**Hand-over after customer visit: chain for trailer flaps**

The customer builds farm trailers with drop-down side flaps. Each flap is stopped at its open position by two lengths of steel link chain, and the customer also sells the chain as a spare. They want 100,000 lengths a year.

**Fit**
- Each end goes on a 10 mm pin, or an M10 bolt, which is pushed through by hand.
- Pulled taut, the chain must measure 650 ± 15 mm over the outer sides of the two pins. This sets the flap angle.
- Link sizes should follow DIN 5685, so that farmers can find connectors.
- A loose length must lie in a spares tray of 220 x 140 x 40 mm.
- Mass: at most 0.6 kg a length.

**Load and duty**
- Straight pull of up to 3.5 kN on each chain, about 20 openings a day.
- It must not break below 14 kN.
- Every length must have carried 7 kN before it leaves us.
- When the flap shuts, the chain must fold freely in any direction.
- It isn't for lifting and doesn't run on chain wheels.

**Surroundings**
- Damp sheds and yards, with hosing down. No red rust on a new length after 48 hours of neutral salt spray. Rust where parts rub in service is accepted.
- Handled with bare hands, so nothing may cut or snag.

**Price**
Our works cost should stay under €1.50 a length. The customer compares us with plain hardware-shop chain and won't pay for extras.

**Our side**
This is a job for our wire-goods works. There is money for one set of forming tools, and the line has about 1,200 hours a year free on one shift.

# The design

**What the flap asks of the chain**

The chain only pulls. The steady load is 3.5 kN, the proof load at least 7 kN and the breaking load at least 14 kN. The length is fixed within 15 mm either way, so the pitch must divide into it. A 10 mm pin must pass through the last link while the next link is still in it.

**Choosing the link**

1. **Plain oval links, all alike, with no end fittings.** Larger end links or riveted eyes would make pinning easier, but they need a second set of forming tools and add cost. Instead, every link is wide enough for the pin.

2. **Welded links.** A link bent shut and left unwelded is cheaper, but one leg then carries everything as a hook. At 3.5 kN the bending stress in that leg is 3,500 N x 8.4 mm / 21.2 mm³ = 1,390 MPa, so it opens. Welded, both legs share the pull.

3. **6 mm wire.** I rate the chain as Grade 30, which means 300 MPa mean stress in the two legs at break.
   - 5 mm wire: 300 x 39.3 mm² = 11.8 kN, too weak.
   - 6 mm wire: 300 x 56.5 mm² = 17.0 kN.
   - 7 mm wire is stronger than needed, and too heavy in short links. At the same pitch and opening, 27 links weigh 0.67 kg. With a 28 mm pitch, 23 links still weigh 0.63 kg.

   A quarter of 17 kN gives a working load of 4.2 kN, and half gives a proof load of 8.5 kN.

4. **24 mm pitch.** Twenty-seven links give 27 x 24 = 648 mm. A long link of 42 mm pitch would need far fewer welds, but 15 links give 630 mm and 16 give 672 mm, both outside the limits. In an end link, the pin and the neighbour's wire take 10 + 6 = 16 mm of the 24, so the pin goes in with 8 mm to spare.

5. **10.8 mm opening.** This is the DIN 5685 minimum for the wire and leaves 0.8 mm of play on a 10 mm pin. The outside of the link is 36 x 22.8 mm, or 23.05 mm wide over the weld.

**Steel soft enough for the crown**

6. **S355 structural steel, as annealed wire with at most 0.2% carbon.** The crown has a centre-line radius of 8.4 mm, so bending stretches its outer fibre by about 3 / 8.4 = 36%. That calls for soft wire, and low carbon keeps the weld from turning brittle. Hardened alloy in 5 mm wire could carry the load, but it adds heat treatment and dearer wire. Stainless would need no coating, but the wire costs several times as much. The price rules out both.

7. **The crown is allowed to yield once.** The mean stress in the legs is only 4,200 / 56.5 = 74 MPa at the working load and 150 MPa at the proof load. The crown is a curved beam and sees much more: my elastic estimate, which leaves out the curvature and is still to be tested, is about 630 MPa at 4.2 kN. The proof load beds the contacts in and leaves stresses that oppose the later working load. The chain therefore depends on cold work and proof loading.

**Where the weld goes**

8. **In the middle of one straight leg.** The crowns have the highest bending and most of the wear. The leg is straight for 13.2 mm, and the wire thickens toward the weld over 10 mm, so the swelling ends 1.6 mm short of each crown.

9. **A low trimmed collar.** Upsetting leaves flash that would cut hands and catch in the next link. It is sheared off to a band 6.5 mm across and 3 mm wide, with 0.15 mm edge chamfers. The opening there is 10.55 mm, which still passes the pin.

**Folding and stowing**

10. **Loose joints in two planes.** In one plane, a link turned square to its neighbour reaches 11.7 mm to the side of the wire it hangs on. The wire of the next link but one, when seated, is 21 mm from that wire's centre, so nothing touches. In the other plane, the 10.8 mm opening straddles the 6 mm wire. Links also slide 24 - 12 = 12 mm into each other when slack.

11. **One loop in the tray.** The taut chain is 660 mm over its ends, and the tray's diagonal is 261 mm. It lies as a loop with links 6 to 8 climbing over 23 and 24, and takes about 192 x 123 x 32 mm.

**Making 2.8 million links**

- **Bought:** wire only.
- **Blank:** one cut length. Links are formed about 23.6 x 11.3 mm inside, because the proof load draws them longer and narrower. The centre line is then 2 x 12.3 + 2π x 8.65 = 78.9 mm. With 2.5 mm for the upset, the blank is 81.4 mm. These are starting values to be set on the first run.
- **Bending:** cold, on an automatic former. All bends lie in one plane with one radius, so one tool set is enough.
- **Welding:** resistance butt welding of bare wire, with no filler. The flash is sheared while hot.
- **Proof loading:** the strand is pulled to 8.5 kN, which loads every weld.
- **Tumbling:** removes burrs and scale.
- **Coating:** about 8 µm of zinc, plated and passivated after welding. The loose joints let the bath reach the crowns.
- **Cutting:** one link is lost per length. At an estimated 50 links a minute, 100,000 x 28 links take 933 hours.

**Linking the strand**

1. Bend a blank to an open U, then close and weld link 27.
2. Hook the next U, ends first, through the last finished link.
3. Close it so that its ends butt in the middle of the leg, then weld and trim.
4. Repeat down to link 1, then on into the next length without a break. If the strand is built up in its loop, link 13 goes in swung 60° about its weld from its folded position. From link 12 on, the finished strand hangs aside to clear the open ends.
5. Proof load, inspect, tumble, plate and passivate.
6. Count off 27 links, cut out the next and pack the length.

**Check against the brief**

| Target | Verdict |
|---|---|
| 100,000 a year in 1,200 hours, one tool set | Met at the estimated rate: 933 hours, one link shape |
| 10 mm pin or M10 bolt | Met at nominal: 10.8 mm, and 10.55 mm at the weld. Links may come out at most 0.55 mm narrower, to be gauged on the first run |
| 650 ± 15 mm taut | Met at nominal: 648 mm. Spread after proof loading to be measured |
| DIN 5685 sizes | Missed by 0.25 mm at the weld collar, where the opening is 10.55 mm; it is the minimum 10.8 mm clear of the swelling. Before release the links must be made wider by 0.25 mm plus their spread in width, and the outside width over the weld checked against the standard's greatest. The model doesn't have this change yet: it still has the 10.8 mm opening, with 10.55 mm at the weld |
| Tray 220 x 140 x 40 mm | Met: about 192 x 123 x 32 mm |
| At most 0.6 kg | Met: 0.48 kg |
| 3.5 kN working pull | To be tested: rated at 4.2 kN, but the crowns depend on the proof load |
| 20 openings a day | To be tested for fatigue and crown wear |
| No break below 14 kN | To be tested; rated at 17 kN |
| 7 kN carried before delivery | Met: every strand is pulled to 8.5 kN |
| Folds freely | Met: 90° in both planes; links pushed together slide apart as they swing |
| 48 hours of salt spray | To be tested |
| Safe for bare hands | To be checked on first lengths; trimming and tumbling serve it |
| Under €1.50 | Not costed. Plain wire, one link shape and no fittings or hardening serve it |

**Weak spots:** zinc wears through first at the crowns, which the brief accepts. The weld's inner side is also bent under load, to an estimated 276 MPa at 4.2 kN, so weld quality stays open and has to be proved by breaking samples before release.

design.py (build123d, millimetres) builds the pieces and their assembly, and ends with product, the parts list, where each made piece names the folder of its shop programs. Its other words: bodies: what moves as one, the first standing still; joints: a tree, each at 0 in the pose drawn; after: joints that move first; order: each copy with the way it comes from, and how far; show: about six seconds of the product at work; set: formed after fitting; yearly: how many are made in a year; spec: the ratings, loads, sizes and flows of such a product.

FILE: design.py
"""Zinc-plated welded short-link chain, 6 x 24, lying slack in one loop."""
from math import atan, degrees

from build123d import *


WIRE = 6
PITCH = 24  # inside length of a link
OPENING = 10.8
COLLAR_D = 6.5  # trimmed band of the butt weld
COLLAR_LENGTH = 3
COLLAR_EDGE = 0.15
SWELL_LENGTH = 10  # the wire thickens toward the weld
WORKING_LOAD = 4200  # newtons in a straight pull, as for Grade 30 chain of this wire; not for lifting
PROOF_LOAD = 8500  # beds the crowns and draws the links to the sizes above
STEEL = "structural steel S355"

CROWN_R = (OPENING + WIRE) / 2  # on the wire's centre line
LEG = PITCH - OPENING

# How each link lies: its centre x, y, z, then heading, dip and roll. Links 6 to 8 climb over 23 and 24.
LAY = {
    1: (-83.2, 9.6, 6.4, -102, -13, 178), 2: (-76.8, -10.7, 10.3, -64, -5, -127), 3: (-62.9, -28.2, 9.7, -28, 13, -29),
    4: (-46.6, -38.3, 8.7, -27, -10, 30), 5: (-25.4, -48, 11.6, -20, 2, -79), 6: (-3.8, -56.1, 13.4, -23, -9, -19),
    7: (16.5, -58.4, 17.6, 20, -22, -155), 8: (34.7, -47.4, 19.7, 50, 23, -51), 9: (50.3, -33, 10.7, 27, 23, -151),
    10: (65.4, -18.7, 8.3, 57, -3, -36), 11: (71.3, 1.9, 8.3, 91, -1, -144), 12: (61.9, 21.4, 12.5, 128, -9, -88),
    13: (46.1, 37.4, 8.3, 138, 20, -174), 14: (32, 34.4, 8.1, -171, -5, -31), 15: (11.9, 27.2, 7.9, -142, -2, -147),
    16: (-8.2, 19.5, 7.5, -174, -4, -24), 17: (-28.3, 24.2, 14.4, 156, -27, -90), 18: (-43.1, 25, 11.6, -152, 4, 67),
    19: (-55.6, 13.6, 7.8, -85, -1, -148), 20: (-47.8, -7.5, 8.7, -58, -1, 139), 21: (-33.3, -25, 8.3, -35, 0, -149),
    22: (-12.2, -33.9, 9.2, -20, 0, 135), 23: (10.1, -42.2, 8.4, -26, 5, -148), 24: (31.6, -51.9, 7.8, -22, 0, 145),
    25: (53.4, -57.6, 7.5, 3, -4, 25), 26: (73.7, -51.6, 9.1, 36, 4, 139), 27: (83.2, -42.5, 6.5, 71, -3, -158),
}
PUSHED_IN = {1: 3, 3: 5.5, 11: 3, 13: 11.5, 17: 11.5, 18: 8.5, 27: 7.5}  # so far short of their seats
LINKS = len(LAY)
STILL = 22  # this link lies level, and stays put when the chain is pulled taut
CLIMBING = 7  # the link that climbs to the top of the crossing
FOLDED, FOLD = 13, -60  # this link lies folded back, and is swung there by so many degrees
SAG = Vector(-1.5, 0, -2)  # while the last links are hooked in, each finished one hangs so much further aside


def make_link():
    """An oval of round wire along x, butt welded in the middle of its +y leg."""
    with BuildPart() as link:
        with BuildLine() as centre_line:
            stub = Line((SWELL_LENGTH / 2, CROWN_R), (LEG / 2, CROWN_R))
            crown = JernArc(stub @ 1, stub % 1, CROWN_R, -180)
            Line(crown @ 1, (-LEG / 2, -CROWN_R))
            mirror([stub, crown], Plane.YZ)
        with BuildSketch(Plane(stub @ 0, z_dir=stub % 0)):
            Circle(WIRE / 2)
        sweep(path=centre_line.wire())

        # The weld: a swelling from each side, and the collar left by the trimming blades.
        with BuildSketch(Plane.XY.shift_origin((0, CROWN_R, 0))):
            Polygon((0, 0), (SWELL_LENGTH / 2, 0), (SWELL_LENGTH / 2, WIRE / 2),
                    (COLLAR_LENGTH / 2, COLLAR_D / 2 - COLLAR_EDGE),
                    (COLLAR_LENGTH / 2 - COLLAR_EDGE, COLLAR_D / 2), (0, COLLAR_D / 2), align=None)
            mirror(about=Plane.YZ)
        revolve(axis=Axis((0, CROWN_R, 0), (1, 0, 0)))
    return link.part


def place(n):
    x, y, z, heading, dip, roll = LAY[n]
    return Pos(x, y, z) * Rot(Z=heading) * Rot(Y=dip) * Rot(X=roll)


def seat(link, end):
    """The inside of a crown, where a neighbour or a bolt bears."""
    return (link * Pos(end * PITCH / 2, 0, 0)).position


def axes(link):
    return [axis.direction for axis in (link.x_axis, link.y_axis, link.z_axis)]


def swing(n):
    """The joint of link n, and the move that brings it in line with its neighbour, square to it and crown to crown."""
    end = 1 if n < STILL else -1
    link, neighbour, slack = place(n), place(n + end), PUSHED_IN.get(n, 0)
    quarter = 90 if link.y_axis.direction.dot(neighbour.z_axis.direction) > 0 else -90
    in_line = neighbour * Pos(end * (slack - PITCH), 0, 0) * Rot(X=quarter)
    pairs = list(zip(axes(link), axes(in_line)))
    turn = sum(a.cross(b) for a, b in pairs) / (1 + sum(a.dot(b) for a, b in pairs))  # the axis, tan(angle / 2) long
    start, finish = seat(link, end), seat(in_line, end)
    centre = (start + finish + turn.cross(finish - start) / turn.dot(turn)) / 2  # where the wires roll on each other
    joint = {"name": f"swing {n}", "type": "ball", "on": f"link {n + end}", "moves": f"link {n}",
             "at": list(centre), "axis": list(turn.normalized()), "slack": True, "lifted": True}
    move = {f"swing {n}.turn": 2 * degrees(atan(turn.length))}
    if slack:  # it also slides along its neighbour, from the crown of the next link but one to its seat
        joint |= {"type": "turn-slide", "about": joint["axis"], "axis": list(neighbour.x_axis.direction * -end),
                  "range": {"slide": [slack - (PITCH - 2 * WIRE), slack]}}
        move[f"swing {n}.slide"] = slack
    return joint, move


def hook_in(n):
    """Link n goes through the end of the strand as an open U, ends first, and is closed and welded there."""
    link, step = place(n), {"put": [f"Link-{n}"], "travel": PITCH + 2 * WIRE}
    if n == FOLDED:
        weld = (link * Pos(0, CROWN_R, 0)).position
        step["turn"] = {"at": list(weld), "axis": list(link.z_axis.direction), "angle": FOLD}
        link *= Rot(Z=FOLD)
    if n < FOLDED:
        step["aside"] = {f"Link-{m}": list(SAG * (m - n - 1)) for m in range(n + 2, LINKS + 1)}
    return step | {"from": list(-link.y_axis.direction)}


def pull(end):
    """The working load on one crown: each link of the taut chain carries two such pulls, opposed in one line."""
    return {"on": f"Link-{STILL}", "newtons": WORKING_LOAD, "at": list(seat(place(STILL), end)),
            "way": list(place(STILL).x_axis.direction * end)}


JOINTS, MOVES = {}, {}
for n in LAY:
    if n != STILL:
        JOINTS[n], MOVES[n] = swing(n)
TAUT = {name: value for move in MOVES.values() for name, value in move.items()}

if __name__ == "__main__":
    link = make_link()
    assembly = Compound(children=[
        *[place(n) * link for n in LAY],  # Link
    ])

product = {
    "name": "Zinc-plated welded short-link chain",
    "yearly": 100000,
    "pieces": {"Link": {"folder": "link", "material": STEEL, "finish": "zinc steel", "set": True}},
    "bodies": {f"link {n}": [f"Link-{n}"] for n in (STILL, *JOINTS)},
    # Once the chain is out of its heap, every link swings 90 degrees each way in two planes, and slides.
    "joints": [joint | {"after": {name: value for name, value in TAUT.items() if name != f"swing {n}.slide"}}
               for n, joint in JOINTS.items()],
    "order": [hook_in(n) for n in range(LINKS, 0, -1)],
    "show": [{"move": MOVES[CLIMBING], "seconds": 1.5}, {"move": TAUT, "seconds": 4.5}],
    "spec": {"grams": 480, "loads": [pull(-1), pull(1)]},
}
